We rent out powered exoskeletons and light assist arms by the week, and the joints are what comes back worn. We need an integrated robot joint module, with motor, reduction gear and sensors in one unit, to fit across the fleet.

1. Volume is 600 a year, in small lots. We aim to pay no more than 450 euros each.
2. Output is 16 N m continuous at 175 rpm and 30 N m peak. Reduction is 14.64:1, which our drivers are set for.
3. It carries 5.4 kg on a link 300 mm from the axis. In some poses that load tilts the output instead of turning it.
4. It lasts 3,000 running hours at that load.
5. The body is at most 100 mm across and 50 mm deep overall. Connectors may reach 55 mm from the axis on one side. Mass is at most 1.1 kg.
6. It hangs behind a metal frame wall, so the fixed and turning faces are on the same side. The frame has a 53 mm through-hole that centres the joint, and six M4 screws on a 60 mm circle. It sheds about 1 W per kelvin.
7. Our links have a 10 mm centre hole for a boss 3 mm high. Four M4 screws and four 3 mm dowels alternate on a 17.5 mm circle. The link's flat end, up to 50 mm across, reaches through the frame's hole and must clear everything fixed.
8. Our driver gives 48 V, 400 W continuous and 15 A peak, plus 5 V for sensors. It needs three Hall signals and 4,096 counts per motor turn.
9. Play at the output is at most 20 arc-minutes.
10. With the power off, the wearer can still turn the joint by hand. Our frame holds raised loads.
11. It works at 5 to 35 °C and is stored at -20 to 60 °C. The output side meets dust and damp cloths; our shell covers the rest.
12. Cables change without opening the module. Our workshop can replace bearings and seal with hand tools and a small press.

**Design reasoning**

**What the joint has to carry**

The payload and the rated torque are one load: 5.4 kg × 9.81 × 0.3 m = 16 N m. In the bad pose it becomes 16 N m of tilt on the output bearings. At 14.64:1 the motor turns at 2,560 rpm and gives about 1.1 N m, or 2.05 N m at peak, before losses.

**Getting motor and gears into 50 mm**

A motor behind a gearbox is the familiar layout. My gears, with their bearings and cover, need 35 mm, and the motor needs 21 mm to the top of its coils. That makes 56 mm before any sensor board, so the gears go inside the motor.

That favours an outer rotor. With 9 mm slots and a 2 mm case, an inner rotor would have its air gap at about 37 mm radius, even in the full 100 mm. An outer rotor puts it at 40.75 mm inside a 90 mm body, and leaves a 58 mm stator bore for the gears. The price is a bare spinning rim, which the renter's shell has to guard.

One plain planetary stage can't give the ratio with three planets. The ring would be 13.64 times the sun, and three planets that fill the space between would clash at their teeth. Two equal stages of sun 23, planets 21 and ring 65 give (88/23)² = 14.64. Four planets assemble evenly, because 88 divides by 4. Neighbours stand 4.9 mm apart, which leaves room for posts that tie both ends of the output carrier together.

**Tilt decides the bearings**

A crossed-roller bearing would take the tilt in one row, but it works against the price aim. I use two catalogue 6707s, 35 × 44 × 5 mm, back to back with 100 N of preload. With their centres 14 mm apart and the balls bearing at 26°, they act 14 + 39.5 × tan 26° = 33 mm apart. The 16 N m is then 485 N on each, for an estimated 4,000 hours at 175 rpm. Side by side they would act 24 mm apart. The load would rise by 1.37 and life would fall by its cube, to about 1,550 hours, which misses the 3,000.

So the bearings straddle the output planets. The rear one stands between the stages, and each stage gets its own ring gear. A graded shim under the rear bearing sets the preload as the four flange screws close the planet cage.

The rotor runs in a 6802 in the rear cover and a 684 in the back of the flange. Its shaft passes through the hollow second sun.

**Teeth and steels**

Module is 0.6. At 30 N m the second sun carries 7.84 N m, which is 7.84 / (4 × 0.0069 m) = 284 N a tooth. Over a 7 mm face, with a root factor of 4.4, that is about 300 MPa. Suns and planets are hobbed from 16MnCr5 and case-hardened. The output planets run on needle cages, each on a bought 4 mm needle roller held at both ends. The input planets carry a quarter of that load, so they are 4 mm wide on two small ball bearings each.

The ring gears see gentler contact, so I broach them in 42CrMo4 that is bought hardened to 30 HRC. No quench means no distortion to grind out, which serves the price. The output ring is cut straight into the gear housing. Its 66 mm collar is clamped between front plate and hub by six M3 screws, with a dowel.

The input ring is pressed 0.06 mm tight into the aluminium hub and keyed. Heating by 100 K loosens that by 0.056 mm, so at 120 °C tolerances can free it, and the two keys take the torque, 120 N each at peak. The press moves the teeth inward by 0.02 mm, and their gaps are cut wider to suit.

Each mesh has 0.036 mm of backlash. The output stage gives (0.036 + 0.01 mm of needle play) / 13.2 mm = 12 arc-minutes. The first stage, whose bearings slide on their pins with 0.01 mm, adds about 3.

**Torque from 15 A**

The stator has 36 slots and faces 42 magnets. Seven turns a tooth in star put 336 conductors in series across two phases. Over 41 sheets of 0.35 mm, and allowing 0.8 T, 336 × 0.8 × 0.01435 m × 0.04075 m = 0.157 N m/A, of which I count on 0.154. Through the gears at 94% that becomes 2.12 N m/A at the output.

I allow 0.3 N m for seal and bearings and 1 N m for the iron at full speed. The rated point then takes 17.3 / 2.12 = 8.2 A, and 15 A gives 31.5 N m from rest. Back-EMF at 2,560 rpm is up to 42 V, and 15 A through 0.139 ohm takes 2 V. Whether the last 4 V cover inductance and the driver's losses has still to be worked out.

Heat at the rated point is about 57 W: 24 W of drag and iron, 20 W in the gears and 13 W in copper. The stack is therefore bonded to an aluminium hub, which is screwed through the housing's collar to the front plate, and so to the frame. Six slots in the rotor disc let air at the coils.

At 600 a year no casting die pays, so plate, hub, cover and disc are machined from 6061. A steel plate would add about 130 g and use up nearly all of the mass allowance. The laminations are the exception: 24,600 a year justify a progressive die.

The rotor's steel ring carries the flux and is pressed 0.05 mm tight on the aluminium disc. Cooling by 50 K uses that up, and at -20 °C only 0.01 mm is left.

**Signals and plugs**

One ring board sits 2.5 mm behind the plate. Three Hall sensors stand 40° apart, which at 21 pole pairs is 120° electrical. A bonded magnet ring with 16 pole pairs lies in the rotor's mouth, 0.8 mm from an encoder chip that gives 256 counts a pair, so 4,096 a turn. This costs less than an optical disc and doesn't mind dust. A steel shield keeps nearly all of the motor's field away from the chip.

The three winding leads are soldered into the board. A three-pole power plug and an 11-way signal socket face outward on a tab, so cables change from outside. Nothing runs through the joint, so nothing twists.

**Putting it together, and apart**

The wound stack goes on the hub, then the board is laid on and its leads are soldered. The output gears, closed up as a cartridge, enter from the front, followed by plate and seal. Input ring, first stage and cover enter from behind.

The rotor bell comes last, and its magnets pull hard. It slides on a guide bar screwed to the shaft and is let down on three M3 jacking screws, which also draw it off. Service is the same order reversed. New output bearings need a freshly gauged shim.

**Against the brief**

- Price: not costed; quotes must show 450 euros before release. Catalogue bearings and pins, pre-hardened ring gears and the magnetic encoder serve it.
- Rated torque and speed: current suffices by calculation, voltage awaits the sum above. Continuous running is to be tested, because at 35 °C the frame reaches about 92 °C, too hot to touch, and the driver must derate at 120 °C in the winding. Safety to the touch is missed: the frame needs a vented guard, held off the metal wherever skin can reach and clear of the swinging link. Its shape has still to be worked out on the renter's frame; its surface heat, the link's and the frame's cooling behind it are to be tested.
- Peak torque: 31.5 N m from rest by calculation, a thin margin that is to be tested. At 175 rpm the iron loss leaves 15 × 2.12 − 1.3 = 30.5 N m; with 40 laminations it would leave 29.7 N m, a slight miss, so the stack has 41. The 0.5 N m to spare is less than my allowances could be out, so the torque at 175 rpm is to be tested too.
- Ratio: met, 14.639.
- Payload and tilt: static safety is an estimated 3.6 at 16 N m; to be tested.
- Life: output bearings 4,000 hours, input planet bearings 7,000, both estimates; to be tested. Teeth, needle cages and rotor bearings still need a life sum.
- Size: met, with a 90 mm body (limit 100), 41 mm depth over the boss (50) and a connector corner at 49.5 mm (55).
- Mass: met, 0.96 kg of 1.1 kg.
- Frame and link faces: pilot, boss and hole circles are drawn to the brief's sizes. The link's clearance isn't shown. The turning face stands 0.3 mm proud of the fixed pilot, but a front bearing may be 0.12 mm narrow, and its play and tilt take more. The worst case must be worked out, and the flange thickened if it touches.
- Supply: 293 W out plus 57 W of heat is 350 W, within 400 W; to be confirmed on test.
- Sensor signals: met in number, with three Hall lines and 4,096 counts; clean reading so close to the motor's magnets is to be tested. That includes the Hall signals, because above 41 laminations those sensors reach only 1.15 mm into the ring of magnets.
- Play: about 15 arc-minutes by calculation; to be measured.
- Turning by hand: there is no brake and the ratio is low, but the drag is to be tested.
- Storage: the input ring stays tight by calculation. The rotor's steel ring may not at -20 °C, so its fit must be worked out with tolerances, and tightened if they exceed 0.01 mm; the bonded joints are to be tested.
- Dust and damp: keeping dirt out isn't shown. The seal's only lip faces the grease, so it must pass a dust and wet-cloth test or gain an outward lip. A bare steel flange would rust without an oil film, so it has 0.01 mm of electroless nickel, which lies evenly on edges and in blind holes, and the four screws in its face are nickel-plated too. To keep its fits, the flange is turned 0.02 mm small and bored 0.02 mm large before plating, and its threads are tapped 0.04 mm large.
- Cables and workshop repair: met for cables, seal, rotor and input planet bearings. Missed for the output planets' needle bearings, whose pins sit tight in blind holes: a puller must be devised, or the flange supplied with them. Missed too for the output bearings, which also need a gauge and a set of shims. I therefore supply new pairs with the shim already picked, from the housing, cage and flange sizes recorded for each module; a trial rebuild must still show that this gives the 100 N of preload. Changing the board means unsoldering three leads.

Two more points stay open. The front plate has only 6.2 mm of aluminium for the frame's M4 screws, and frequent swapping would wear threads cut straight into it. Stripped threads could drop the arm, so all six holes have steel wire inserts, 1.5 diameters long and 5.65 mm once fitted. Counting half of the aluminium round an insert, at 200 MPa in shear, it holds π × 4.9 × 5.65 × 0.5 × 200 = 8.7 kN, and an M4 screw of class 8.8 breaks first, at 7.0 kN. Inserts one diameter long would hold 5.6 kN and tear out before the screw breaks. A pull test must still prove the longer ones. Hall sensors and encoder both read the rotor, so the host must home the output after power-up. The renter has yet to say what stop each frame offers for that.

The frame's guard isn't in the model that follows. Release waits for it and for every sum and test named above.

design.py (build123d, millimetres) builds the pieces and their assembly, and ends with product, the parts list, where each made piece names the folder of its shop programs. Its other words: bodies: what moves as one, the first standing still; joins: how the copies of a body hold; joints: a tree, each at 0 in the pose drawn; couples: gears, screws, belts and cables; cables: drawn only; order: each copy with the way it comes from, and how far; show: about six seconds of the product at work; stands: false if it is held, hung or bolted down; mounted: what a wall, door or bench holds; part_of: the larger machine; in_place: wound, tied or threaded where it sits; yearly: how many are made in a year; spec: the ratings, loads, sizes and flows of such a product; drives: what moves each axis; tools: tool points with their payload. Part 1 of 2:

FILE: design.py
"""Pancake joint actuator, 90 x 38 mm: an outer-rotor motor round a two-stage planetary gear, 14.64:1, 16 N m.

Each piece lies on its rear face at z = 0, with +z toward the output. Angles are as seen from the output.
A turned contour lists its corners from the rear to the front as (diameter, z) or (diameter, z, chamfer).
"""
import math

from build123d import *


# Whole module
BODY_D, WIDTH = 90, 38
PLATE_CLOCK, OUTPUT_CLOCK = 7, 5
FIT = 0.03  # off a shaft that slips into its bore
BOND = 0.05  # off a shaft that is bonded in its bore
PRESS, HEX_PRESS = 0.02, 0.03  # on pins; across the second sun's flats
RING_PRESS, DISC_PRESS = 0.06, 0.05  # steel on aluminium: the input ring stays tight up to 120 C, the rotor disc down to -30 C
BEARING_PRESS, LIGHT_PRESS = 0.01, 0.005  # under a bearing's fast ring: in aluminium, and on steel
SLIP, BEARING_SLIP = 0.02, 0.01  # round a bought pin or ring that slides; at a bearing's ring whose load stands still
CLAMP_GAP = 0.3  # a shaft or hub ends this much short, so that the screw clamps what sits on it
EDGE, LEAD = 0.3, 0.5  # broken edge, lead-in
PITCH = {2.5: 0.45, 3: 0.5, 4: 0.7}  # metric coarse threads
RUN_OUT = 1.2  # drilled beyond a thread
REAM_STOCK, REAM_RUN_OUT = 0.15, 0.6  # a reamed hole is drilled this much smaller and deeper

# Bought parts: bore, outside, width
# The two output bearings stand back to back, 100 N preloaded, so that their balls bear at 26 degrees and act 33 mm apart:
# a tilting moment of 16 N m leaves a static safety of 3.6 and 4000 hours at 175 rpm, and one of 30 N m a safety of 1.9.
OUTPUT_BEARING, BEARING_SPAN = (35, 44, 5), 14  # 6707, clearance C3; from one to the other
PRELOAD_SHIM = (35.3, 37.5, 0.2)  # its thinnest grade; picked in steps of 0.01 to take up the gauged pair's width tolerance and axial play
ROTOR_BEARING = (15, 24, 5)  # 6802-2RS
PILOT_BEARING = (4, 9, 4)  # 684-ZZ
PLANET_BEARING = (3, 7, 2)  # 618/3, two in each input planet: 40 N on each at rated torque, 7000 hours
RACE_SHARE, RING_CORNER = 0.325, 0.2  # a ring's part of the section, and its corner
JOURNAL_D, BEARING_SEAT_D = OUTPUT_BEARING[0] + LIGHT_PRESS, OUTPUT_BEARING[1] + BEARING_SLIP
WAVE_WASHER = (7, 8.8, 0.5)  # as fitted; 0.9 free
NEEDLE_CAGE = (4, 7, 7)
OUTPUT_WASHER, INPUT_WASHER, SUN_WASHER = (4.1, 9, 0.5), (3.05, 4.2, 0.5), (6.7, 10, 0.5)
OUTPUT_PIN = (4, 15.8)  # DIN 5402 needle roller, true to 0.002: diameter, length
HUB_DOWEL, STATOR_PIN = (3, 8), (3, 12)  # ISO 2338
WIRE_INSERT, INSERT_DROP = (4, 4.9, 5.65), 0.35  # M4, 1.5 diameters long, as fitted; how far it lies below the face
KEY_W, KEY_L = 3, 6  # DIN 6885 A 3x3
KEY_SEAT, KEY_WAY = 1.8, 1.4  # its standard depths in shaft and hub

# Countersunk socket screws, DIN 7991, all set with thread locker: head, countersink, key
HEAD = {3: (6, 6.7, 2), 2.5: (4.7, 5.4, 1.5)}
HEAD_RIM, SUNK = 0.2, 0.15  # the head's straight rim, and how far it lies below the face
CLEARANCE = {3: 3.4, 2.5: 2.9}
SCREW_D, COVER_SCREW_D, MOUNT_D = 3, 2.5, 4
PLATE_SCREW_L, BOARD_SCREW_L, FLANGE_SCREW_L, ROTOR_SCREW_L, COVER_SCREW_L = 12, 10, 16, 8, 8

# Gearing: two equal stages, packed with grease
MODULE, PRESSURE_ANGLE, ROOT_FILLET = 0.6, 20, 0.2
SUN_TEETH, PLANET_TEETH, PLANETS = 23, 21, 4
RING_TEETH = SUN_TEETH + 2 * PLANET_TEETH
STAGE_RATIO = 1 + RING_TEETH / SUN_TEETH
BACKLASH = 0.018  # off each tooth: with the planets' play on their pins, just under 15 arc-minutes at the output
TOOTH_CASE, RACE_CASE = 0.15, 0.2  # depth of the hard case: on suns and input planets; on output planets, whose bore is a raceway
ORBIT_R = MODULE * (SUN_TEETH + PLANET_TEETH) / 2
SUN_D, PLANET_D = MODULE * (SUN_TEETH + 2), MODULE * (PLANET_TEETH + 2)
RING_TIP_D, RING_ROOT_D = 38, MODULE * (RING_TEETH + 2.5)
END_PLAY = 0.1  # beside each planet and floating washer
RACE_PLAY = 0.01  # over the needles of an output planet

# Front plate
SEAL = (38, 44, 3)
LIP_GRIP, SEAL_GRIP = 0.6, 0.2  # its lip is this much smaller than the flange, its rubber rim this much larger than the bore
RIM_T, FACE_T, PLATE_T = 5.7, 6.2, 7.2
STAND_OFF = 0.3  # the turning flange stands this far proud of the plate's pilot
FACE_D, PILOT_D = 68, 53
BOLT_R, BOLTS, MOUNT_ANGLE = 30, 6, 30  # six screws, and six M4 mounting holes between them
BOARD_SCREW_R, BOARD_SCREWS, BOARD_SCREW_ANGLE = 37.5, 3, 60
GEAR_D, SOCKET_T = 48, 3.8  # the gear cartridge, and the room for its nose
DOWEL_ANGLE, DOWEL_DEPTH = 15, 3.5
RELIEF_DEPTH, RELIEF_CORNER = 3.5, 3.5  # in front of each connector
PLUG_ANGLE, SOCKET_ANGLE = 43.5, 76.5
RELIEFS = [(PLUG_ANGLE, 33, 14), (SOCKET_ANGLE, 39, 20)]  # angle, inner end, width
PLATE_OUT = [(BODY_D, 0, EDGE), (BODY_D, RIM_T, LEAD), (FACE_D, RIM_T), (FACE_D, FACE_T), (PILOT_D, FACE_T), (PILOT_D, PLATE_T, EDGE)]
PLATE_IN = [(GEAR_D, 0, LEAD), (GEAR_D, SOCKET_T), (SEAL[1], SOCKET_T), (SEAL[1], PLATE_T, EDGE)]

# Output flange
# It has 0.01 of electroless nickel against damp, and all its sizes are over the coat.
SEAL_LAND = 4  # the seal stops on the front bearing's outer ring
FLANGE_T = OUTPUT_BEARING[2] + SEAL_LAND
BOSS_D, BOSS_H = 10, 3
BOSS_RELIEF_W, BOSS_RELIEF = 1, 0.3  # a groove round its root, so that the link seats flat
CENTRE_D, CENTRE_MOUTH, CENTRE_DEPTH = 1.6, 3.4, 2
OUTPUT_HOLE_R, OUTPUT_SCREWS, OUTPUT_HOLE_ANGLE, OUTPUT_MOUTH = 8.75, 4, 22.5, MOUNT_D + 2 * EDGE  # tapped and reamed holes take turns
LINK_DOWEL_D, LINK_DOWEL_ANGLE = 3, OUTPUT_HOLE_ANGLE + 180 / OUTPUT_SCREWS
OUTPUT_THREAD, LINK_DOWEL_DEPTH = 5.5, 5.5
POST_R, POST_ANGLE = 15, 45
PIN_DEPTH = 5.2
PILOT_DEPTH = PILOT_BEARING[2] + WAVE_WASHER[2]
FLANGE_OUT = [(JOURNAL_D, 0, LEAD), (JOURNAL_D, OUTPUT_BEARING[2]), (SEAL[0], OUTPUT_BEARING[2]), (SEAL[0], FLANGE_T, EDGE),
              (BOSS_D, FLANGE_T), (BOSS_D, FLANGE_T + BOSS_H, LEAD)]
FLANGE_IN = [(PILOT_BEARING[1] + SLIP, 0, EDGE), (PILOT_BEARING[1] + SLIP, PILOT_DEPTH), (0, PILOT_DEPTH), (0, FLANGE_T + BOSS_H)]

# Planet cage: the flange's four screws draw its lip against the rear bearing, and so preload the pair
POST_H = NEEDLE_CAGE[2] + 2 * OUTPUT_WASHER[2] + 2 * END_PLAY
CAGE_D, CAGE_LIP_D, CAGE_LIP, CAGE_BORE = 34.9, 37.2, 0.8, 16
CAGE_L = CAGE_LIP + PRELOAD_SHIM[2] + BEARING_SPAN
CAGE_SEAT_END = CAGE_LIP + PRELOAD_SHIM[2] + OUTPUT_BEARING[2]
NEST_D, NEST_DEPTH = 32.6, 3.8  # the first carrier lies in here
PLANET_ROOM_D, POST_THREAD = 14.6, 8
CAGE_OUT = [(CAGE_LIP_D, 0, RING_CORNER), (CAGE_LIP_D, CAGE_LIP), (JOURNAL_D, CAGE_LIP), (JOURNAL_D, CAGE_SEAT_END),
            (CAGE_D, CAGE_SEAT_END + LEAD), (CAGE_D, CAGE_L, EDGE)]
CAGE_IN = [(NEST_D, 0, EDGE), (NEST_D, NEST_DEPTH), (CAGE_BORE, NEST_DEPTH), (CAGE_BORE, CAGE_L)]

# Gear housing with the output stage's ring gear, and the input stage's ring gear
# Both are cut from steel that is hardened and tempered as sold (30 HRC, 510 MPa on the flanks at rated torque), so no quench moves their teeth.
HOUSING_L = BEARING_SPAN + OUTPUT_BEARING[2]
COLLAR_D, COLLAR_T, HOUSING_NOSE = 66, 1.5, SOCKET_T - CLAMP_GAP  # the plate's six screws clamp this collar between plate and hub
COLLAR_TOP = HOUSING_L - HOUSING_NOSE
RING_RELIEF_D, RING_RELIEF = 41.6, 0.5  # keeps the teeth off the bearings' inner rings
INPUT_RING_D, INPUT_RING_L, INPUT_RELIEF_D, RING_KEYS = GEAR_D + RING_PRESS, KEY_L, 44.5, 2
RING_CLOSURE = 0.02  # the hub presses the input ring's teeth this far inward, so their gaps are cut wider to suit
RING_KEY_SEAT, RING_KEY_WAY = 1.2, 2  # these keys lie deeper in the soft hub than in the steel ring
RING_KEY_R = GEAR_D / 2 - RING_KEY_SEAT
INPUT_RING_KEYSEAT = (RING_KEY_R, INPUT_RING_L / 2, 2 * KEY_L)  # floor radius, middle, length
HOUSING_OUT = [(GEAR_D - FIT, 0, LEAD), (GEAR_D - FIT, COLLAR_TOP - COLLAR_T), (COLLAR_D, COLLAR_TOP - COLLAR_T, EDGE), (COLLAR_D, COLLAR_TOP, EDGE),
               (GEAR_D - FIT, COLLAR_TOP), (GEAR_D - FIT, HOUSING_L, LEAD)]
HOUSING_HALF = [(BEARING_SEAT_D, 0, EDGE), (BEARING_SEAT_D, OUTPUT_BEARING[2]), (RING_RELIEF_D, OUTPUT_BEARING[2]),
                (RING_RELIEF_D, OUTPUT_BEARING[2] + RING_RELIEF), (RING_TIP_D, OUTPUT_BEARING[2] + RING_RELIEF)]
HOUSING_IN = HOUSING_HALF + [(d, HOUSING_L - z, *chamfer) for d, z, *chamfer in reversed(HOUSING_HALF)]
INPUT_RING_OUT = [(INPUT_RING_D, 0, EDGE), (INPUT_RING_D, INPUT_RING_L, EDGE)]
INPUT_RING_IN = [(RING_TIP_D, 0), (RING_TIP_D, INPUT_RING_L - RING_RELIEF), (INPUT_RELIEF_D, INPUT_RING_L - RING_RELIEF), (INPUT_RELIEF_D, INPUT_RING_L)]

# Planets, first carrier and second sun
OUTPUT_PLANET_OUT = [(PLANET_D, 0, EDGE), (PLANET_D, NEEDLE_CAGE[2], EDGE)]
OUTPUT_PLANET_IN = [(NEEDLE_CAGE[1] + RACE_PLAY, 0, EDGE), (NEEDLE_CAGE[1] + RACE_PLAY, NEEDLE_CAGE[2], EDGE)]
INPUT_PLANET_BORE, INPUT_PLANET_L = PLANET_BEARING[1] - LIGHT_PRESS, 2 * PLANET_BEARING[2]
INPUT_PLANET_OUT = [(PLANET_D, 0, EDGE), (PLANET_D, INPUT_PLANET_L, EDGE)]
INPUT_PLANET_IN = [(INPUT_PLANET_BORE, 0, EDGE), (INPUT_PLANET_BORE, INPUT_PLANET_L, EDGE)]
CARRIER_D, CARRIER_T, HEX_AF = 32, 3, 10
INPUT_PIN_D, PIN_HEAD_D, PIN_HEAD_T = PLANET_BEARING[0] - BEARING_SLIP, INPUT_WASHER[1], 0.4  # head and washer bear on the inner rings only
INPUT_PIN_L = PIN_HEAD_T + INPUT_PLANET_L + INPUT_WASHER[2] + CARRIER_T - END_PLAY
INPUT_PIN_OUT = [(PIN_HEAD_D, 0), (PIN_HEAD_D, PIN_HEAD_T), (INPUT_PIN_D, PIN_HEAD_T), (INPUT_PIN_D, INPUT_PIN_L, EDGE)]
INPUT_PIN_IN = [(0, 0), (0, INPUT_PIN_L)]
CARRIER_OUT = [(CARRIER_D, 0, EDGE), (CARRIER_D, CARRIER_T, EDGE)]
CARRIER_IN = [(HEX_AF, 0), (HEX_AF, CARRIER_T)]
CARRIER_WASHER = (18, 32.2, 0.5)
STEM_D = 6  # the rotor shaft where it runs through the second sun
SUN_L, HEX_BLANK_D, SUN_BORE = 14.4, 11.4, 6.1
SUN_OUT = [(HEX_BLANK_D, 0, LEAD), (HEX_BLANK_D, CARRIER_T), (SUN_D, CARRIER_T), (SUN_D, SUN_L, EDGE)]
SUN_IN = [(SUN_BORE, 0, EDGE), (SUN_BORE, SUN_L, EDGE)]

# Rear cover: its rim stands clear of the hub, so that the screws clamp thrust plate and input ring against the gear housing
COVER_D, COVER_T, COVER_LIP_D, COVER_LIP = 60, 1.9, 22, 0.7
COVER_L = COVER_LIP + ROTOR_BEARING[2]
COVER_SEAT_D = ROTOR_BEARING[1] - BEARING_PRESS  # lip and thrust plate keep the ring when heat eases this fit
COVER_SCREW_R, COVER_SCREWS, COVER_SCREW_ANGLE, COVER_THREAD = 26.5, 4, 45, 6.8
COVER_OUT = [(COVER_D, 0, EDGE), (COVER_D, COVER_T), (GEAR_D - FIT, COVER_T), (GEAR_D - FIT, COVER_L, LEAD)]
COVER_IN = [(COVER_LIP_D, 0), (COVER_LIP_D, COVER_LIP), (COVER_SEAT_D, COVER_LIP), (COVER_SEAT_D, COVER_L, EDGE)]
THRUST_PLATE = (COVER_LIP_D, 47.6, 0.5)

# Stator
SLOTS, STATOR_D, STATOR_BORE = 36, 81, 58
SHEET_T, SHEETS = 0.35, 41  # 40 would leave the peak torque at 175 rpm just short of 30 N m
STACK_L = SHEET_T * SHEETS
TOOTH_W, TOOTH_ROOT_R, TOOTH_NECK_R, SLOT_MOUTH_R, SLOT_MOUTH = 2.6, 30.7, 39.2, 39.7, 1.8
STATOR_PIN_R, STATOR_PIN_ANGLE = 28.5, 90
COAT, COAT_BORE = 0.2, 60.2  # epoxy on the slots' walls and both ends of the stack; the rim and the seats are masked
# A coil's side has 11.5 mm2 over the coat, of which its 49 enamelled strands take 65%; 0.139 ohm between lines.
COIL_INNER, COIL_OUTER = (30.95, 5.3, 1.6), (38.7, 6.65, 2)  # radius, width, end turns' height

# Heights above the module's rear face
PLATE_Z = WIDTH - STAND_OFF - PLATE_T
FLANGE_Z = WIDTH - FLANGE_T
HOUSING_Z = FLANGE_Z - BEARING_SPAN
CAGE_Z = FLANGE_Z - CAGE_L
INPUT_RING_Z = HOUSING_Z - INPUT_RING_L
THRUST_Z = INPUT_RING_Z - THRUST_PLATE[2]
COVER_Z = THRUST_Z - COVER_L
HUB_Z = COVER_Z + COVER_T + CLAMP_GAP
ROTOR_BEARING_Z = COVER_Z + COVER_LIP
OUTPUT_PLANET_Z = FLANGE_Z - POST_H + OUTPUT_WASHER[2] + END_PLAY
CARRIER_WASHER_Z = CAGE_Z + NEST_DEPTH - CARRIER_WASHER[2]
CARRIER_Z = CARRIER_WASHER_Z - END_PLAY - CARRIER_T
SUN_WASHER_Z = CARRIER_Z - END_PLAY - SUN_WASHER[2]
INPUT_PLANET_Z = CARRIER_Z - INPUT_WASHER[2] - INPUT_PLANET_L
BOARD_T, SPACER_H = 1.6, 2.5
BOARD_Z = PLATE_Z - SPACER_H - BOARD_T

# Stator hub
HUB_L = PLATE_Z - COLLAR_T - HUB_Z
HUB_FLANGE_D, HUB_FLANGE_T, HUB_THREAD = COLLAR_D, 7.5, 5.5
TIP_ROOM_D, TIP_ROOM = 4.3, 2  # behind each mounting hole, for the tip of the host's screw
LEDGE_D, LEDGE_T, LEDGE_TOP = 68, 1.5, BOARD_Z - HUB_Z
# The board lies on three pads of the ledge, midway between its spacers, so that a thick or thin board springs and is not pinched.
PAD_W, PAD_H, PAD_ANGLE = 16, 0.5, BOARD_SCREW_ANGLE - 180 / BOARD_SCREWS
NOTCH_W, NOTCH_R, NOTCH_ANGLE = 3, 32.5, 165  # for the board's tongue: width, centre of the round end
NOTCH_DEPTH = HUB_L - LEDGE_TOP + PAD_H
PIN_GROOVE = (STATOR_PIN_R - STATOR_PIN[0] / 2, 0, 2 * STATOR_PIN[1] + STATOR_PIN[0])  # open at the hub's end
HUB_OUT = [(STATOR_BORE - BOND, 0, EDGE), (STATOR_BORE - BOND, STACK_L), (COVER_D, STACK_L), (COVER_D, HUB_L - HUB_FLANGE_T),
           (HUB_FLANGE_D, HUB_L - HUB_FLANGE_T, EDGE), (HUB_FLANGE_D, LEDGE_TOP - LEDGE_T), (LEDGE_D, LEDGE_TOP - LEDGE_T, EDGE), (LEDGE_D, LEDGE_TOP, EDGE),
           (HUB_FLANGE_D, LEDGE_TOP), (HUB_FLANGE_D, HUB_L, EDGE)]
HUB_IN = [(GEAR_D, 0, LEAD), (GEAR_D, HUB_L, LEAD)]

# Rotor ring
DISC_T, RING_L = 3, 21.7
POLES, AIR_GAP, MAGNET_T, MAGNET_L, MAGNET_W = 42, 0.5, 2, 16, 5
MAGNET_BORE = STATOR_D + 2 * AIR_GAP
RING_BORE = MAGNET_BORE + 2 * MAGNET_T
# The encoder ring gives 55 mT at the chip; its steel shield leaves 1.3 mT of the motor's magnets there, which is one count.
ENCODER_RING = (MAGNET_BORE, 87.5, 2)
ENCODER_SHIELD = (*ENCODER_RING[:2], 0.8)
ENCODER_SEAT_D, ENCODER_SEAT = ENCODER_RING[1] + 2 * BOND, ENCODER_RING[2] + ENCODER_SHIELD[2]
RING_OUT = [(BODY_D, 0, EDGE), (BODY_D, RING_L, EDGE)]
RING_IN = [(RING_BORE, 0, EDGE), (RING_BORE, RING_L - ENCODER_SEAT), (ENCODER_SEAT_D, RING_L - ENCODER_SEAT), (ENCODER_SEAT_D, RING_L, EDGE)]

# Rotor disc: all but its rim
WEB_T, SHOULDER_D, SHAFT_D = 2.2, 18, 10
DISC_SEAT_D = ROTOR_BEARING[0] - SLIP  # the end screw clamps disc, inner ring and bearing washer against the first sun
END_WASHER_D, END_WASHER_T, END_RECESS_D = 13, 2, 13.4
DISC_L = THRUST_Z - CLAMP_GAP
VENTS, VENT_R, VENT_W, VENT_ARC = 6, 35.5, 7, 30
SPIGOT_D, COMB_H, POCKET_W = RING_BORE + DISC_PRESS, 2, MAGNET_W + 2 * BOND  # the spigot ends in a comb, which spaces the magnets and takes their torque
COMB_TOP = HUB_Z + COMB_H
JACK_R, JACKS = 20, 3  # M3, for screws that bear on the rear cover: they let the bell down against the magnets' pull, and draw it off
DISC_OUT = [(BODY_D, 0, LEAD), (BODY_D, DISC_T), (SPIGOT_D, DISC_T), (SPIGOT_D, COMB_TOP, EDGE), (MAGNET_BORE, COMB_TOP), (MAGNET_BORE, WEB_T),
            (SHOULDER_D, WEB_T), (SHOULDER_D, ROTOR_BEARING_Z), (DISC_SEAT_D, ROTOR_BEARING_Z), (DISC_SEAT_D, DISC_L, EDGE)]
DISC_IN = [(END_RECESS_D, 0, EDGE), (END_RECESS_D, END_WASHER_T), (SHAFT_D, END_WASHER_T), (SHAFT_D, DISC_L, EDGE)]
END_WASHER_OUT = [(END_WASHER_D, 0, EDGE), (END_WASHER_D, END_WASHER_T, EDGE)]
END_WASHER_IN = [(HEAD[SCREW_D][1], 0), (CLEARANCE[SCREW_D], (HEAD[SCREW_D][1] - CLEARANCE[SCREW_D]) / 2), (CLEARANCE[SCREW_D], END_WASHER_T)]
BEARING_WASHER = (10.3, 17.5, 0.8)

# Rotor shaft with the first sun
SHAFT_Z = END_WASHER_T + CLAMP_GAP
SEAT_L, SHAFT_THREAD = THRUST_Z + BEARING_WASHER[2] - SHAFT_Z, 7
FIRST_SUN_L = SUN_WASHER_Z - SHAFT_Z - SEAT_L
GUIDE_CONE_D = 4.6  # centres the fitter's guide bar, which is screwed on and lengthens the seat by 25 while the bell goes on
STEM_END = FLANGE_Z - SHAFT_Z
SHAFT_L, PILOT_JOURNAL_D = STEM_END + PILOT_BEARING[2], PILOT_BEARING[0] + LIGHT_PRESS
SHAFT_KEYSEAT = (SHAFT_D / 2 - KEY_SEAT, 0, 2 * KEY_L)  # open at the shaft's end
SHAFT_OUT = [(SHAFT_D - FIT, 0, EDGE), (SHAFT_D - FIT, SEAT_L), (SUN_D, SEAT_L), (SUN_D, SEAT_L + FIRST_SUN_L, EDGE), (STEM_D, SEAT_L + FIRST_SUN_L, EDGE),
             (STEM_D, STEM_END, EDGE), (PILOT_JOURNAL_D, STEM_END), (PILOT_JOURNAL_D, SHAFT_L, LEAD)]
SHAFT_IN = [(0, 0), (0, SHAFT_L)]

# Sensor board and its parts
BOARD_PLAY, ROUTER_R = 0.2, 0.6  # round the hub and beside the tongue; the reliefs at the tongue's root
BOARD_BORE = HUB_FLANGE_D + BOARD_PLAY
TAB_R, TAB_FROM, TAB_TO, TAB_CORNER = 49, 31, 111, 1
TEST_HOLE = (47.3, 108.5, 1)  # radius, angle, diameter
SPACER_D, SPACER_NECK, SPACER_NECK_L, SPACER_HOLE = 6, 4.2, 1.4, 4.4
PLUG_R, PLUG_PITCH, PLUG_PIN, PLUG_HOLE = 36, 3.5, 1.8, 1.9  # Amass MR30PW-M, from its row of pins
PLUG_BACK, PLUG_L, PLUG_W, PLUG_H = 4.2, 9, 11.5, 5.2
EAR_AT, EAR_SPAN, EAR_D, EAR_H, EAR_PIN, EAR_HOLE = 10, 13, 2.4, 3.8, 0.9, 1
SOCKET_R, SOCKET_L, SOCKET_W, SOCKET_H, SOCKET_WAYS, SOCKET_PITCH = 47.6, 4.1, 17, 4.25, 11, 1.25  # JST SM11B-GHS-TB, from its mouth
HALL_R, HALL_BODY, HALL_PITCH, HALL_LEG, HALL_HOLE = 39.7, (1.5, 4, 3), 1.27, 0.45, 0.75
HALL_ANGLES = {"U": 125, "V": 205, "W": 165}  # in step with the line voltages U-V, V-W and W-U
HALL_Z = HUB_Z + STACK_L + COAT + 0.3
ENCODER_R, ENCODER_ANGLE, ENCODER_CHIP = ENCODER_RING[0] / 2, 100, (3, 3, 0.9)  # over the ring's edge, where the field turns in the chip's plane
LEAD_R, LEAD_D, LEAD_HOLE = 38.4, 1.2, 1.7  # the winding's three ends
LEAD_ANGLES = {"W": 30, "V": 10, "U": -10}
LINK_RADII, SLEEVE_D = (34.2, 35.6, 37), 1.4  # each phase's wire from one pair of coils to the next, in glass sleeving
THERMISTOR_R, THERMISTOR_ANGLE, THERMISTOR_D = 38.7, 140, 2
LEG_TIP = 0.6  # legs stand out of the board
COIL_TOP = HUB_Z + STACK_L + COIL_OUTER[2]

# Hall holder, about its sensor's middle
HOLDER_Z = COIL_TOP + 0.3
HOLDER_BACK, HOLDER_D, HOLDER_W, HOLDER_H = -1.8, 2.4, 7.6, BOARD_Z - HOLDER_Z
HOLDER_PLAY = 0.2
PEG_X, PEG_SPAN, PEG_D, PEG_L = HOLDER_BACK + HOLDER_D / 2, 5.8, 1.2, 1.4


def polar(radius, angle):
    return radius * math.cos(math.radians(angle)), radius * math.sin(math.radians(angle))


def chamfered(outside, inside):
    """The two contours as (diameter, z) points, each chamfer worked out into its two ends."""
    loop = [*outside, *reversed(inside)]
    points = []
    for k, (d, z, *chamfer) in enumerate(loop):
        ends = []
        for d1, z1, *_ in (loop[k - 1], loop[(k + 1) % len(loop)]) if chamfer else ():
            share = chamfer[0] / math.hypot((d1 - d) / 2, z1 - z)
            ends.append((d + (d1 - d) * share, z + (z1 - z) * share))
        points.append(ends or [(d, z)])
    return sum(points[:len(outside)], []), sum(points[len(outside):], [])[::-1]


def half_section(outside, inside):
    """The sketch that a turned piece is revolved from."""
    outer, inner = chamfered(outside, inside)
    with BuildSketch(Plane.XZ) as section:
        Polygon(*[(d / 2, z) for d, z in outer + inner[::-1]], align=None)
    return section.sketch


def flank(teeth, inner_r, outer_r, thinner, steps=4):
    """One involute flank of the tooth on +x, from root to tip, as (radius, angle)."""
    pitch_r = MODULE * teeth / 2
    base_r = pitch_r * math.cos(math.radians(PRESSURE_ANGLE))
    involute = lambda r: math.sqrt((r / base_r) ** 2 - 1) - math.acos(base_r / r)
    half = (math.pi * MODULE / 2 - thinner) / (2 * pitch_r) + involute(pitch_r)
    start = max(inner_r, base_r)
    radii = [start + (outer_r - start) * (k / steps) ** 1.5 for k in range(steps + 1)]
    return [(r, math.degrees(half - involute(r))) for r in radii]


def toothed(teeth, inner_r, outer_r, thinner):
    """A wheel's outline, with a tooth on +x."""
    side, step = flank(teeth, inner_r, outer_r, thinner), 360 / teeth
    foot, filleted = side[0][1], side[0][0] > inner_r
    spread = math.degrees(ROOT_FILLET / inner_r) * filleted
    with BuildSketch() as wheel:
        with BuildLine():
            for at in (k * step for k in range(teeth)):
                for way in (-1, 1):
                    Spline(*[polar(r, at + way * a) for r, a in side])
                    if filleted:
                        root = [side[0], (inner_r + 0.4 * ROOT_FILLET, foot + 0.3 * spread), (inner_r, foot + spread)]
                        ThreePointArc(*[polar(r, at + way * a) for r, a in root])
                ThreePointArc(*[polar(outer_r, at + way * side[-1][1]) for way in (-1, 0, 1)])
                ThreePointArc(*[polar(inner_r, at + a) for a in (foot + spread, step / 2, step - foot - spread)])
        make_face()
    return wheel.sketch


def tooth_gaps(teeth, z):
    """What the hob takes from a sun or planet, sketched at height z."""
    pitch_r = MODULE * teeth / 2
    with BuildSketch(Plane.XY.offset(z)) as gaps:
        Circle(pitch_r + 2 * MODULE)
        add(toothed(teeth, pitch_r - 1.25 * MODULE, pitch_r + 1.1 * MODULE, BACKLASH), mode=Mode.SUBTRACT)
    return gaps.sketch


RING_GAPS = (RING_TEETH, RING_TIP_D / 2 - 0.1, RING_ROOT_D / 2, -BACKLASH)  # the broach's section
INPUT_RING_GAPS = (*RING_GAPS[:3], -BACKLASH - 2 * RING_CLOSURE * math.tan(math.radians(PRESSURE_ANGLE)))


def keyseat(floor_r, z, length, angle=0):
    """A round-ended seat about height z, sketched on its floor and facing out."""
    floor = Plane(origin=(*polar(floor_r, angle), z), x_dir=(0, 0, 1), z_dir=(*polar(1, angle), 0))
    with BuildSketch(floor) as seat:
        SlotOverall(length, KEY_W)
    return seat.sketch


def slot_corners(coat=0):
    """The stator slot on +x, between two parallel-sided teeth; with coat, what the insulation leaves of it."""
    wall = [Vector(r, TOOTH_W / 2 + coat).rotate(Axis.Z, -180 / SLOTS) for r in (TOOTH_ROOT_R + coat, TOOTH_NECK_R - coat)]
    side = [(p.X, p.Y) for p in wall] + [(x, coat - SLOT_MOUTH / 2) for x in (SLOT_MOUTH_R - coat, STATOR_D / 2 + 1)]
    return side + [(x, -y) for x, y in reversed(side)]


def slotted_ring(bore, coat=0):
    with BuildSketch() as ring:
        Circle(STATOR_D / 2)
        Circle(bore / 2, mode=Mode.SUBTRACT)
        with PolarLocations(0, SLOTS, 180 / SLOTS):
            Polygon(*slot_corners(coat), align=None, mode=Mode.SUBTRACT)
    return ring.sketch


# Made pieces

def make_front_plate():
    with BuildPart() as plate:
        revolve(half_section(PLATE_OUT, PLATE_IN), Axis.Z)
        with Locations((0, 0, FACE_T)):
            with PolarLocations(BOLT_R, BOLTS):
                CounterSinkHole(CLEARANCE[SCREW_D] / 2, HEAD[SCREW_D][1] / 2, FACE_T, 90)
            with PolarLocations(BOLT_R, BOLTS, MOUNT_ANGLE):  # for the wire inserts that take the host's six M4 on a 60 mm circle
                CounterSinkHole((WIRE_INSERT[1] - PRESS) / 2, WIRE_INSERT[1] / 2 + EDGE, FACE_T, 90)
        with Locations((0, 0, RIM_T)), PolarLocations(BOARD_SCREW_R, BOARD_SCREWS, BOARD_SCREW_ANGLE):
            CounterSinkHole(CLEARANCE[SCREW_D] / 2, HEAD[SCREW_D][1] / 2, RIM_T, 90)
        with BuildSketch():
            for angle, inner_r, width in RELIEFS:
                with PolarLocations(inner_r, 1, angle):
                    RectangleRounded(BODY_D / 4, width, RELIEF_CORNER, align=(Align.MIN, Align.CENTER))
        extrude(amount=RELIEF_DEPTH, mode=Mode.SUBTRACT)
        with Locations(Location(polar(BOLT_R, DOWEL_ANGLE)) * Rot(180, 0, 0)):
            CounterSinkHole((HUB_DOWEL[0] + SLIP) / 2, HUB_DOWEL[0] / 2 + EDGE, DOWEL_DEPTH, 90)
            Hole((HUB_DOWEL[0] - REAM_STOCK) / 2, DOWEL_DEPTH + REAM_RUN_OUT)
    return plate.part


def make_output_flange():
    with BuildPart() as flange:
        revolve(half_section(FLANGE_OUT, FLANGE_IN), Axis.Z)
        with Locations((0, 0, FLANGE_T + BOSS_H)):
            CounterSinkHole(CENTRE_D / 2, CENTRE_MOUTH / 2, CENTRE_DEPTH, 90)
        with Locations((0, 0, FLANGE_T)):
            with PolarLocations(OUTPUT_HOLE_R, OUTPUT_SCREWS, OUTPUT_HOLE_ANGLE):  # the link's four ISO 4762 M4 on a 17.5 mm circle
                CounterSinkHole(MOUNT_D / 2, OUTPUT_MOUTH / 2, OUTPUT_THREAD, 90)
                Hole((MOUNT_D - PITCH[MOUNT_D]) / 2, OUTPUT_THREAD + RUN_OUT)
            with PolarLocations(OUTPUT_HOLE_R, OUTPUT_SCREWS, LINK_DOWEL_ANGLE):  # H7 for its four ISO 8734 dowels, which carry the torque
                CounterSinkHole(LINK_DOWEL_D / 2, OUTPUT_MOUTH / 2, LINK_DOWEL_DEPTH, 90)
                Hole((LINK_DOWEL_D - REAM_STOCK) / 2, LINK_DOWEL_DEPTH + REAM_RUN_OUT)
            with PolarLocations(POST_R, PLANETS, POST_ANGLE):
                CounterSinkHole(CLEARANCE[SCREW_D] / 2, HEAD[SCREW_D][1] / 2, FLANGE_T, 90)
        with Locations(Rot(180, 0, 0)), PolarLocations(ORBIT_R, PLANETS):
            CounterSinkHole((OUTPUT_PIN[0] - PRESS) / 2, OUTPUT_PIN[0] / 2 + EDGE, PIN_DEPTH, 90)
            Hole((OUTPUT_PIN[0] - REAM_STOCK) / 2, PIN_DEPTH + REAM_RUN_OUT)
        with BuildSketch(Plane.XY.offset(FLANGE_T)):
            Circle(BOSS_D / 2 + BOSS_RELIEF_W)
            Circle(BOSS_D / 2, mode=Mode.SUBTRACT)
        extrude(amount=-BOSS_RELIEF, mode=Mode.SUBTRACT)
    return flange.part


def make_planet_cage():
    with BuildPart() as cage:
        revolve(half_section(CAGE_OUT, CAGE_IN), Axis.Z)
        with Locations((0, 0, CAGE_L)):
            with PolarLocations(ORBIT_R, PLANETS):
                Hole(PLANET_ROOM_D / 2, POST_H)
            with PolarLocations(POST_R, PLANETS, POST_ANGLE):
                CounterSinkHole(SCREW_D / 2, SCREW_D / 2 + EDGE, POST_THREAD, 90)
                Hole((SCREW_D - PITCH[SCREW_D]) / 2, POST_THREAD + RUN_OUT)
        with Locations((0, 0, CAGE_L - POST_H)), PolarLocations(ORBIT_R, PLANETS):
            CounterSinkHole((OUTPUT_PIN[0] + SLIP) / 2, OUTPUT_PIN[0] / 2 + EDGE, CAGE_L - POST_H, 90)
    return cage.part


def make_gear_housing():
    with BuildPart() as housing:
        revolve(half_section(HOUSING_OUT, HOUSING_IN), Axis.Z)
        extrude(toothed(*RING_GAPS), HOUSING_L, mode=Mode.SUBTRACT)
        with Locations((0, 0, COLLAR_TOP)):
            with PolarLocations(BOLT_R, BOLTS):
                Hole(CLEARANCE[SCREW_D] / 2, COLLAR_T)
            with PolarLocations(BOLT_R, BOLTS, MOUNT_ANGLE):
                Hole(TIP_ROOM_D / 2, COLLAR_T)
            with PolarLocations(BOLT_R, 1, DOWEL_ANGLE):
                CounterSinkHole((HUB_DOWEL[0] + SLIP) / 2, HUB_DOWEL[0] / 2 + EDGE, COLLAR_T, 90)
    return housing.part


def make_input_ring():
    with BuildPart() as ring:
        revolve(half_section(INPUT_RING_OUT, INPUT_RING_IN), Axis.Z)
        extrude(toothed(*INPUT_RING_GAPS), INPUT_RING_L, mode=Mode.SUBTRACT)
        for k in range(RING_KEYS):
            extrude(keyseat(*INPUT_RING_KEYSEAT, k * 360 / RING_KEYS), KEY_W, mode=Mode.SUBTRACT)
    return ring.part


def make_output_planet():
    with BuildPart() as planet:
        revolve(half_section(OUTPUT_PLANET_OUT, OUTPUT_PLANET_IN), Axis.Z)
        extrude(tooth_gaps(PLANET_TEETH, 0), NEEDLE_CAGE[2], mode=Mode.SUBTRACT)
    return planet.part


def make_input_planet():
    with BuildPart() as planet:
        revolve(half_section(INPUT_PLANET_OUT, INPUT_PLANET_IN), Axis.Z)
        extrude(tooth_gaps(PLANET_TEETH, 0), INPUT_PLANET_L, mode=Mode.SUBTRACT)
    return planet.part


def make_input_pin():
    with BuildPart() as pin:
        revolve(half_section(INPUT_PIN_OUT, INPUT_PIN_IN), Axis.Z)
    return pin.part


def make_second_sun():
    with BuildPart() as sun:
        revolve(half_section(SUN_OUT, SUN_IN), Axis.Z)
        extrude(tooth_gaps(SUN_TEETH, CARRIER_T), SUN_L - CARRIER_T, mode=Mode.SUBTRACT)
        with BuildSketch():
            Circle(SUN_D / 2)
            RegularPolygon((HEX_AF + HEX_PRESS) / 2, 6, major_radius=False, mode=Mode.SUBTRACT)
        extrude(amount=CARRIER_T, mode=Mode.SUBTRACT)
    return sun.part


def make_first_carrier():
    with BuildPart() as carrier:
        revolve(half_section(CARRIER_OUT, CARRIER_IN), Axis.Z)
        with BuildSketch():
            RegularPolygon(HEX_AF / 2, 6, major_radius=False)
        extrude(amount=CARRIER_T, mode=Mode.SUBTRACT)
        with Locations(Rot(180, 0, 0)), PolarLocations(ORBIT_R, PLANETS):
            CounterSinkHole((INPUT_PIN_D - PRESS) / 2, PLANET_BEARING[0] / 2 + EDGE, CARRIER_T, 90)
    return carrier.part


def make_rotor_shaft():
    with BuildPart() as shaft:
        revolve(half_section(SHAFT_OUT, SHAFT_IN), Axis.Z)
        extrude(tooth_gaps(SUN_TEETH, SEAT_L), FIRST_SUN_L, mode=Mode.SUBTRACT)
        extrude(keyseat(*SHAFT_KEYSEAT), KEY_W, mode=Mode.SUBTRACT)
        with Locations(Rot(180, 0, 0)):
            CounterSinkHole(SCREW_D / 2, GUIDE_CONE_D / 2, SHAFT_THREAD, 90)
            Hole((SCREW_D - PITCH[SCREW_D]) / 2, SHAFT_THREAD + RUN_OUT)
    return shaft.part


def make_stator_hub():
    with BuildPart() as hub:
        revolve(half_section(HUB_OUT, HUB_IN), Axis.Z)
        with BuildSketch():
            Rectangle(GEAR_D + 2 * RING_KEY_WAY, KEY_W)
        extrude(amount=HUB_L, mode=Mode.SUBTRACT)
        extrude(keyseat(*PIN_GROOVE, STATOR_PIN_ANGLE), KEY_W, mode=Mode.SUBTRACT)
        with BuildSketch(Plane.XY.offset(LEDGE_TOP)):
            Circle(LEDGE_D / 2)
            Circle(HUB_FLANGE_D / 2, mode=Mode.SUBTRACT)
            with PolarLocations(HUB_FLANGE_D / 2, BOARD_SCREWS, PAD_ANGLE):
                Rectangle(PAD_W, PAD_W, mode=Mode.SUBTRACT)
        extrude(amount=-PAD_H, mode=Mode.SUBTRACT)
        with BuildSketch(Plane.XY.offset(HUB_L)), PolarLocations(NOTCH_R + NOTCH_W, 1, NOTCH_ANGLE):
            SlotCenterToCenter(2 * NOTCH_W, NOTCH_W)
        extrude(amount=-NOTCH_DEPTH, mode=Mode.SUBTRACT)
        with Locations((0, 0, HUB_L)):
            with PolarLocations(BOLT_R, BOLTS):
                CounterSinkHole(SCREW_D / 2, SCREW_D / 2 + EDGE, HUB_THREAD, 90)
                Hole((SCREW_D - PITCH[SCREW_D]) / 2, HUB_THREAD + RUN_OUT)
            with PolarLocations(BOLT_R, BOLTS, MOUNT_ANGLE):
                Hole(TIP_ROOM_D / 2, TIP_ROOM)
            with PolarLocations(BOLT_R, 1, DOWEL_ANGLE):
                CounterSinkHole((HUB_DOWEL[0] - PRESS) / 2, HUB_DOWEL[0] / 2 + EDGE, DOWEL_DEPTH, 90)
                Hole((HUB_DOWEL[0] - REAM_STOCK) / 2, DOWEL_DEPTH + REAM_RUN_OUT)
        with Locations(Rot(180, 0, 0)), PolarLocations(COVER_SCREW_R, COVER_SCREWS, COVER_SCREW_ANGLE):
            CounterSinkHole(COVER_SCREW_D / 2, COVER_SCREW_D / 2 + EDGE, COVER_THREAD, 90)
            Hole((COVER_SCREW_D - PITCH[COVER_SCREW_D]) / 2, COVER_THREAD + RUN_OUT)
    return hub.part


def make_rear_cover():
    with BuildPart() as cover:
        revolve(half_section(COVER_OUT, COVER_IN), Axis.Z)
        with Locations(Rot(180, 0, 0)), PolarLocations(COVER_SCREW_R, COVER_SCREWS, COVER_SCREW_ANGLE):
            CounterSinkHole(CLEARANCE[COVER_SCREW_D] / 2, HEAD[COVER_SCREW_D][1] / 2, COVER_T, 90)
    return cover.part


def make_lamination():
    with BuildPart() as lamination:
        with BuildSketch():
            add(slotted_ring(STATOR_BORE))
            with Locations(polar(STATOR_PIN_R, STATOR_PIN_ANGLE)):
                Circle(STATOR_PIN[0] / 2 + BOND, mode=Mode.SUBTRACT)
        extrude(amount=SHEET_T)
    return lamination.part


def make_rotor_ring():
    with BuildPart() as ring:
        revolve(half_section(RING_OUT, RING_IN), Axis.Z)
    return ring.part


def make_rotor_disc():
    with BuildPart() as disc:
        revolve(half_section(DISC_OUT, DISC_IN), Axis.Z)
        with BuildSketch():
            Rectangle(SHAFT_D / 2 + KEY_WAY, KEY_W, align=(Align.MIN, Align.CENTER))
        extrude(amount=DISC_L, mode=Mode.SUBTRACT)
        with BuildSketch():  # cooling slots behind the coils
            with BuildLine(mode=Mode.PRIVATE) as middle:
                CenterArc((0, 0), VENT_R, -VENT_ARC / 2, VENT_ARC)
            with PolarLocations(0, VENTS):
                SlotArc(middle.wire(), VENT_W)
        extrude(amount=WEB_T, mode=Mode.SUBTRACT)
        with BuildSketch(Plane.XY.offset(HUB_Z)), PolarLocations((MAGNET_BORE + MAGNET_T) / 2, POLES):
            Rectangle(2 * MAGNET_T, POCKET_W)
        extrude(amount=COMB_H, mode=Mode.SUBTRACT)
        with Locations(Rot(180, 0, 0)), PolarLocations(JACK_R, JACKS):
            CounterSinkHole(SCREW_D / 2, SCREW_D / 2 + EDGE, WEB_T, 90)
    return disc.part


def make_end_washer():
    with BuildPart() as washer:
        revolve(half_section(END_WASHER_OUT, END_WASHER_IN), Axis.Z)
    return washer.part


def plain_ring(bore, outside, width):
    with BuildPart() as ring:
        with BuildSketch():
            Circle(outside / 2)
            Circle(bore / 2, mode=Mode.SUBTRACT)
        extrude(amount=width)
    return ring.part


def make_thrust_plate():
    return plain_ring(*THRUST_PLATE)


def make_bearing_washer():
    return plain_ring(*BEARING_WASHER)


def make_carrier_washer():
    return plain_ring(*CARRIER_WASHER)


def make_encoder_shield():
    return plain_ring(*ENCODER_SHIELD)


def make_hall_holder():
    """Pegged to the board; the sensor is bonded in its pocket, which is open toward the magnets."""
    outward_from = (Align.MIN, Align.CENTER, Align.MIN)
    with BuildPart() as holder:
        with Locations((HOLDER_BACK, 0)):
            Box(HOLDER_D, HOLDER_W, HOLDER_H, align=outward_from)
        with Locations((-HALL_BODY[0] / 2, 0)):
            Box(HOLDER_D, HALL_BODY[1] + HOLDER_PLAY, HALL_Z + HALL_BODY[2] - HOLDER_Z, align=outward_from, mode=Mode.SUBTRACT)
        with Locations((-(HALL_LEG + HOLDER_PLAY) / 2, 0)):
            Box(HOLDER_D, 2 * HALL_PITCH + HALL_LEG + HOLDER_PLAY, HOLDER_H, align=outward_from, mode=Mode.SUBTRACT)
        with BuildSketch(Plane.XY.offset(HOLDER_H)), Locations((PEG_X, 0)), GridLocations(0, PEG_SPAN, 1, 2):
            Circle(PEG_D / 2)
        extrude(amount=PEG_L)
        chamfer(holder.edges().group_by(Axis.Z)[-1], HOLDER_PLAY)
    return holder.part


def board_outline():
    """A ring with a tab for the two connectors, and a tongue that clocks it on the hub."""
    tongue_w = NOTCH_W - BOARD_PLAY
    with BuildSketch() as outline:
        with BuildLine():
            tab = CenterArc((0, 0), TAB_R, TAB_FROM, TAB_TO - TAB_FROM)
            rim = CenterArc((0, 0), BODY_D / 2, TAB_TO, 360 - TAB_TO + TAB_FROM)
            Line(tab @ 1, rim @ 0)
            Line(rim @ 1, tab @ 0)
        make_face()
        fillet(outline.vertices(), TAB_CORNER)
        Circle(BOARD_BORE / 2, mode=Mode.SUBTRACT)
        with PolarLocations(NOTCH_R + NOTCH_W / 2, 1, NOTCH_ANGLE):
            SlotCenterToCenter(NOTCH_W, tongue_w)
        with PolarLocations(BOARD_BORE / 2, 1, NOTCH_ANGLE), GridLocations(0, tongue_w + ROUTER_R, 1, 2):
            Circle(ROUTER_R, mode=Mode.SUBTRACT)
    return outline.sketch


def make_sensor_board():
    with BuildPart() as board:
        extrude(board_outline(), BOARD_T, dir=(0, 0, 1))
        with PolarLocations(BOARD_SCREW_R, BOARD_SCREWS, BOARD_SCREW_ANGLE):
            Hole(SPACER_HOLE / 2)
        with PolarLocations(PLUG_R, 1, PLUG_ANGLE), GridLocations(0, PLUG_PITCH, 1, 3):
            Hole(PLUG_HOLE / 2)
        with PolarLocations(PLUG_R + EAR_AT, 1, PLUG_ANGLE), GridLocations(0, EAR_SPAN, 1, 2):
            Hole(EAR_HOLE / 2)
        for angle in HALL_ANGLES.values():
            with PolarLocations(HALL_R, 1, angle), GridLocations(0, HALL_PITCH, 1, 3):
                Hole(HALL_HOLE / 2)
            with PolarLocations(HALL_R + PEG_X, 1, angle), GridLocations(0, PEG_SPAN, 1, 2):
                Hole((PEG_D + HOLDER_PLAY) / 2)
        with PolarLocations(THERMISTOR_R, 1, THERMISTOR_ANGLE), GridLocations(0, HALL_PITCH, 1, 2):
            Hole(HALL_HOLE / 2)
        with Locations(*[polar(LEAD_R, angle) for angle in LEAD_ANGLES.values()]):
            Hole(LEAD_HOLE / 2)
        with Locations(polar(*TEST_HOLE[:2])):
            Hole(TEST_HOLE[2] / 2)
    return board.part


# Bought pieces

UPRIGHT = (Align.CENTER, Align.CENTER, Align.MIN)


def make_inner_ring(bore, outside, width):
    race = bore + RACE_SHARE * (outside - bore)
    with BuildPart() as ring:
        revolve(half_section([(race, 0), (race, width)], [(bore, 0, RING_CORNER), (bore, width, RING_CORNER)]), Axis.Z)
    return ring.part


def make_outer_ring(bore, outside, width):
    """With the balls and seals as one web, which lies a little below the ring's faces."""
    lip, race = bore + RACE_SHARE * (outside - bore) + 0.1, outside - RACE_SHARE * (outside - bore)
    with BuildPart() as ring:
        revolve(half_section([(outside, 0, RING_CORNER), (outside, width, RING_CORNER)],
                             [(race, 0), (race, EDGE), (lip, EDGE), (lip, width - EDGE), (race, width - EDGE), (race, width)]), Axis.Z)
    return ring.part


def make_shaft_seal():
    """Rubber-covered, its closed side out and its lip toward the grease."""
    bore, outside, width = SEAL
    rim = outside + SEAL_GRIP
    with BuildPart() as seal:
        revolve(half_section([(rim, 0, EDGE), (rim, width, EDGE), (outside - 2, width), (outside - 2.6, width - EDGE)],
                             [(outside - 2, 0), (outside - 2, width - 1.2), (bore + 1.8, width - 1.2), (bore + 1.4, 0.5), (bore + 0.4, 0.5), (bore - LIP_GRIP, 0.9),
                              (bore + 0.3, 1.6), (bore + 0.1, width - EDGE)]), Axis.Z)
    return seal.part


def make_screw(d, length):
    """DIN 7991, from the top of its head."""
    head, _, key = HEAD[d]
    with BuildPart() as screw:
        revolve(half_section([(d, -length, EDGE), (d, (d - head) / 2 - HEAD_RIM), (head, -HEAD_RIM), (head, 0)], [(0, -length), (0, 0)]), Axis.Z)
        with BuildSketch():
            RegularPolygon(key / 2, 6, major_radius=False)
        extrude(amount=-0.4 * d, mode=Mode.SUBTRACT)
    return screw.part


def make_pin(d, length):
    with BuildPart() as pin:
        Cylinder(d / 2, length, align=UPRIGHT)
        chamfer(pin.edges().filter_by(GeomType.CIRCLE), d / 10)
    return pin.part

def make_key(length):
    """Along z about its middle, standing out along +x."""
    with BuildPart() as key:
        with BuildSketch(Plane.YZ):
            SlotOverall(length, KEY_W, rotation=90)
        extrude(amount=KEY_W)
    return key.part


def make_magnet():
    with BuildPart() as magnet:
        with BuildSketch():
            Circle(RING_BORE / 2 - BOND / 2)
            Circle(MAGNET_BORE / 2, mode=Mode.SUBTRACT)
            Rectangle(BODY_D, MAGNET_W, align=(Align.MIN, Align.CENTER), mode=Mode.INTERSECT)
        extrude(amount=MAGNET_L)
    return magnet.part


def make_stator_coating():
    """The skin of epoxy that is fused on the bonded stack; z = 0 is the middle of the stack."""
    with BuildPart() as coating:
        extrude(slotted_ring(COAT_BORE, COAT), STACK_L / 2 + COAT, both=True)
        extrude(slotted_ring(STATOR_BORE), STACK_L / 2, both=True, mode=Mode.SUBTRACT)
    return coating.part


def make_coil():
    """Seven turns round the coated tooth on +x; z = 0 is the middle of the stack."""
    with BuildPart() as coil:
        for radius, width, end in (COIL_INNER, COIL_OUTER):
            with BuildSketch(Plane.YZ.offset(radius)):
                RectangleRounded(width, STACK_L + 2 * end, 1.2 * end)
        loft()
        Box(STATOR_D, TOOTH_W + 2 * COAT, STACK_L + 2 * COAT, mode=Mode.SUBTRACT)
    return coil.part


def make_board_spacer():
    with BuildPart() as spacer:
        Cylinder(SPACER_D / 2, SPACER_H, align=UPRIGHT)
        with Locations((0, 0, -SPACER_NECK_L)):
            Cylinder(SPACER_NECK / 2, SPACER_NECK_L, align=UPRIGHT)
        Hole(SCREW_D / 2)
    return spacer.part


def make_phase_plug():
    """On the board's face, from its middle pin; the mouth faces +x."""
    with BuildPart() as plug:
        with BuildSketch(Plane.YZ.offset(PLUG_BACK)), Locations((0, PLUG_H / 2)):
            RectangleRounded(PLUG_W, PLUG_H, 1.2)
        extrude(amount=PLUG_L)
        with BuildSketch():
            with Locations((EAR_AT, 0)):
                SlotOverall(EAR_SPAN + EAR_D, EAR_D, rotation=90)
        extrude(amount=EAR_H)
        with BuildSketch(Plane.YZ.offset(PLUG_BACK + PLUG_L)), Locations((0, PLUG_H / 2)):
            RectangleRounded(PLUG_W - 1.4, PLUG_H - 1.4, 1)
        extrude(amount=-2 * PLUG_L / 3, mode=Mode.SUBTRACT)
        with Locations((PLUG_BACK, -PLUG_PITCH / 2, PLUG_H)):  # its key
            Box(PLUG_L, 1, 1.3, align=(Align.MIN, Align.CENTER, Align.MAX))
        with BuildSketch(Plane.YZ), Locations((0, PLUG_H / 2)), GridLocations(PLUG_PITCH, 0, 3, 1):
            Circle(PLUG_PIN / 2)
        extrude(amount=PLUG_BACK + PLUG_L, mode=Mode.SUBTRACT)
        with Locations((EAR_AT, 0)), GridLocations(0, EAR_SPAN, 1, 2):
            Hole(EAR_PIN / 2)
    return plug.part


def make_plug_contact():
    """Up from the board, round a bend and along the plug."""
    with BuildPart() as contact:
        with BuildLine(Plane.XZ):
            FilletPolyline((0, -BOARD_T - LEG_TIP), (0, PLUG_H / 2), (PLUG_BACK + PLUG_L - 1, PLUG_H / 2), radius=PLUG_PIN)
        with BuildSketch(Plane.XY.offset(-BOARD_T - LEG_TIP)):
            Circle(PLUG_PIN / 2)
        sweep()
    return contact.part


def make_signal_socket():
    """On the board's face, from its mouth, which faces +x."""
    with BuildPart() as socket:
        Box(SOCKET_L, SOCKET_W, SOCKET_H, align=(Align.MAX, Align.CENTER, Align.MIN))
        with BuildSketch(Plane.YZ), Locations((0, SOCKET_H / 2)):
            Rectangle(SOCKET_W - 2, SOCKET_H - 1.2)
        extrude(amount=1 - SOCKET_L, mode=Mode.SUBTRACT)
        with Locations((-SOCKET_L / 2, 0, 0)), GridLocations(SOCKET_L / 2, SOCKET_W, 2, 2):  # the slots of its solder tabs
            Box(0.7, 0.8, SOCKET_H - 1.2, align=UPRIGHT, mode=Mode.SUBTRACT)
        with Locations((-SOCKET_L, 0, 0)), GridLocations(0, SOCKET_PITCH, 1, SOCKET_WAYS):
            Box(1.6, 0.3, 0.3, align=UPRIGHT)
            with Locations((0, 0, SOCKET_H / 2)):
                Box(SOCKET_L - 1, 0.3, 0.6, align=(Align.MIN, Align.CENTER, Align.CENTER))
    return socket.part


def make_hall_sensor():
    with BuildPart() as sensor:
        Box(*HALL_BODY, align=UPRIGHT)
        with BuildSketch(Plane.XY.offset(HALL_BODY[2])), GridLocations(0, HALL_PITCH, 1, 3):
            Rectangle(HALL_LEG, HALL_LEG)
        extrude(amount=BOARD_Z + BOARD_T + LEG_TIP - HALL_Z - HALL_BODY[2])
    return sensor.part


def make_thermistor():
    with BuildPart() as thermistor:
        Cylinder(THERMISTOR_D / 2, THERMISTOR_D, align=UPRIGHT)
        with BuildSketch(Plane.XY.offset(THERMISTOR_D)), GridLocations(0, HALL_PITCH, 1, 2):
            Rectangle(HALL_LEG, HALL_LEG)
        extrude(amount=BOARD_Z + BOARD_T + LEG_TIP - COIL_TOP - THERMISTOR_D)
    return thermistor.part


def make_encoder_chip():
    with BuildPart() as chip:
        Box(*ENCODER_CHIP, align=(Align.CENTER, Align.CENTER, Align.MAX))
    return chip.part


FIXED = Location((0, 0, BODY_D / 2), (90, 0, 0)) * Rot(0, 0, PLATE_CLOCK)
FLIP = Rot(180, 0, 0)
OUTPUT_ANGLE = OUTPUT_CLOCK - PLATE_CLOCK
CARRIER_ANGLE = OUTPUT_ANGLE * STAGE_RATIO
ROTOR_ANGLE = CARRIER_ANGLE * STAGE_RATIO


def at(z, angle=0, radius=0):
    """On the axis at height z, turned by angle, then moved out by radius."""
    return FIXED * Pos(0, 0, z) * Rot(0, 0, angle) * Pos(radius, 0, 0)


def around(count, z, angle=0, radius=0):
    return [at(z, angle + k * 360 / count, radius) for k in range(count)]


def planets(z, carrier_angle):
    """Each planet turned so that its teeth lie in the ring's gaps."""
    angles = [carrier_angle + k * 360 / PLANETS for k in range(PLANETS)]
    return [at(z, a, ORBIT_R) * Rot(0, 0, -a * RING_TEETH / PLANET_TEETH) for a in angles]


if __name__ == "__main__":
    lamination, coil, magnet = make_lamination(), make_coil(), make_magnet()
    key, hall_holder = make_key(KEY_L), make_hall_holder()
    output_planet, input_planet = make_output_planet(), make_input_planet()
    output_pin, input_pin = make_pin(*OUTPUT_PIN), make_input_pin()
    output_washer, input_washer = plain_ring(*OUTPUT_WASHER), plain_ring(*INPUT_WASHER)
    needle_cage = plain_ring(NEEDLE_CAGE[0] + FIT, *NEEDLE_CAGE[1:])
    planet_inner, planet_outer = make_inner_ring(*PLANET_BEARING), make_outer_ring(*PLANET_BEARING)
    planet_bearings = [p * Pos(0, 0, z) for p in planets(INPUT_PLANET_Z, CARRIER_ANGLE) for z in (0, PLANET_BEARING[2])]
    output_inner, output_outer = make_inner_ring(*OUTPUT_BEARING), make_outer_ring(*OUTPUT_BEARING)
    plate_screw, board_screw = make_screw(SCREW_D, PLATE_SCREW_L), make_screw(SCREW_D, BOARD_SCREW_L)
    flange_screw, cover_screw = make_screw(SCREW_D, FLANGE_SCREW_L), make_screw(COVER_SCREW_D, COVER_SCREW_L)
    spacer, hall_sensor, wire_insert = make_board_spacer(), make_hall_sensor(), plain_ring(*WIRE_INSERT)
    contact, anchor = make_plug_contact(), make_pin(EAR_PIN, BOARD_T + EAR_H)
    plug_place = at(BOARD_Z + BOARD_T, PLUG_ANGLE, PLUG_R)
    assembly = Compound(children=[
        at(PLATE_Z) * make_front_plate(),  # Front plate-1
        *[p * wire_insert for p in around(BOLTS, PLATE_Z + FACE_T - INSERT_DROP - WIRE_INSERT[2], MOUNT_ANGLE, BOLT_R)],  # Wire insert
        at(WIDTH - SEAL_LAND) * make_shaft_seal(),  # Shaft seal-1
        *[p * plate_screw for p in around(BOLTS, PLATE_Z + FACE_T - SUNK, 0, BOLT_R)],  # Plate screw
        *[p * board_screw for p in around(BOARD_SCREWS, PLATE_Z + RIM_T - SUNK, BOARD_SCREW_ANGLE, BOARD_SCREW_R)],  # Board screw
        at(HUB_Z) * make_stator_hub(),  # Stator hub-1
        at(HUB_Z + HUB_L - DOWEL_DEPTH, DOWEL_ANGLE, BOLT_R) * make_pin(*HUB_DOWEL),  # Hub dowel-1
        at(HUB_Z, STATOR_PIN_ANGLE, STATOR_PIN_R) * make_pin(*STATOR_PIN),  # Stator pin-1
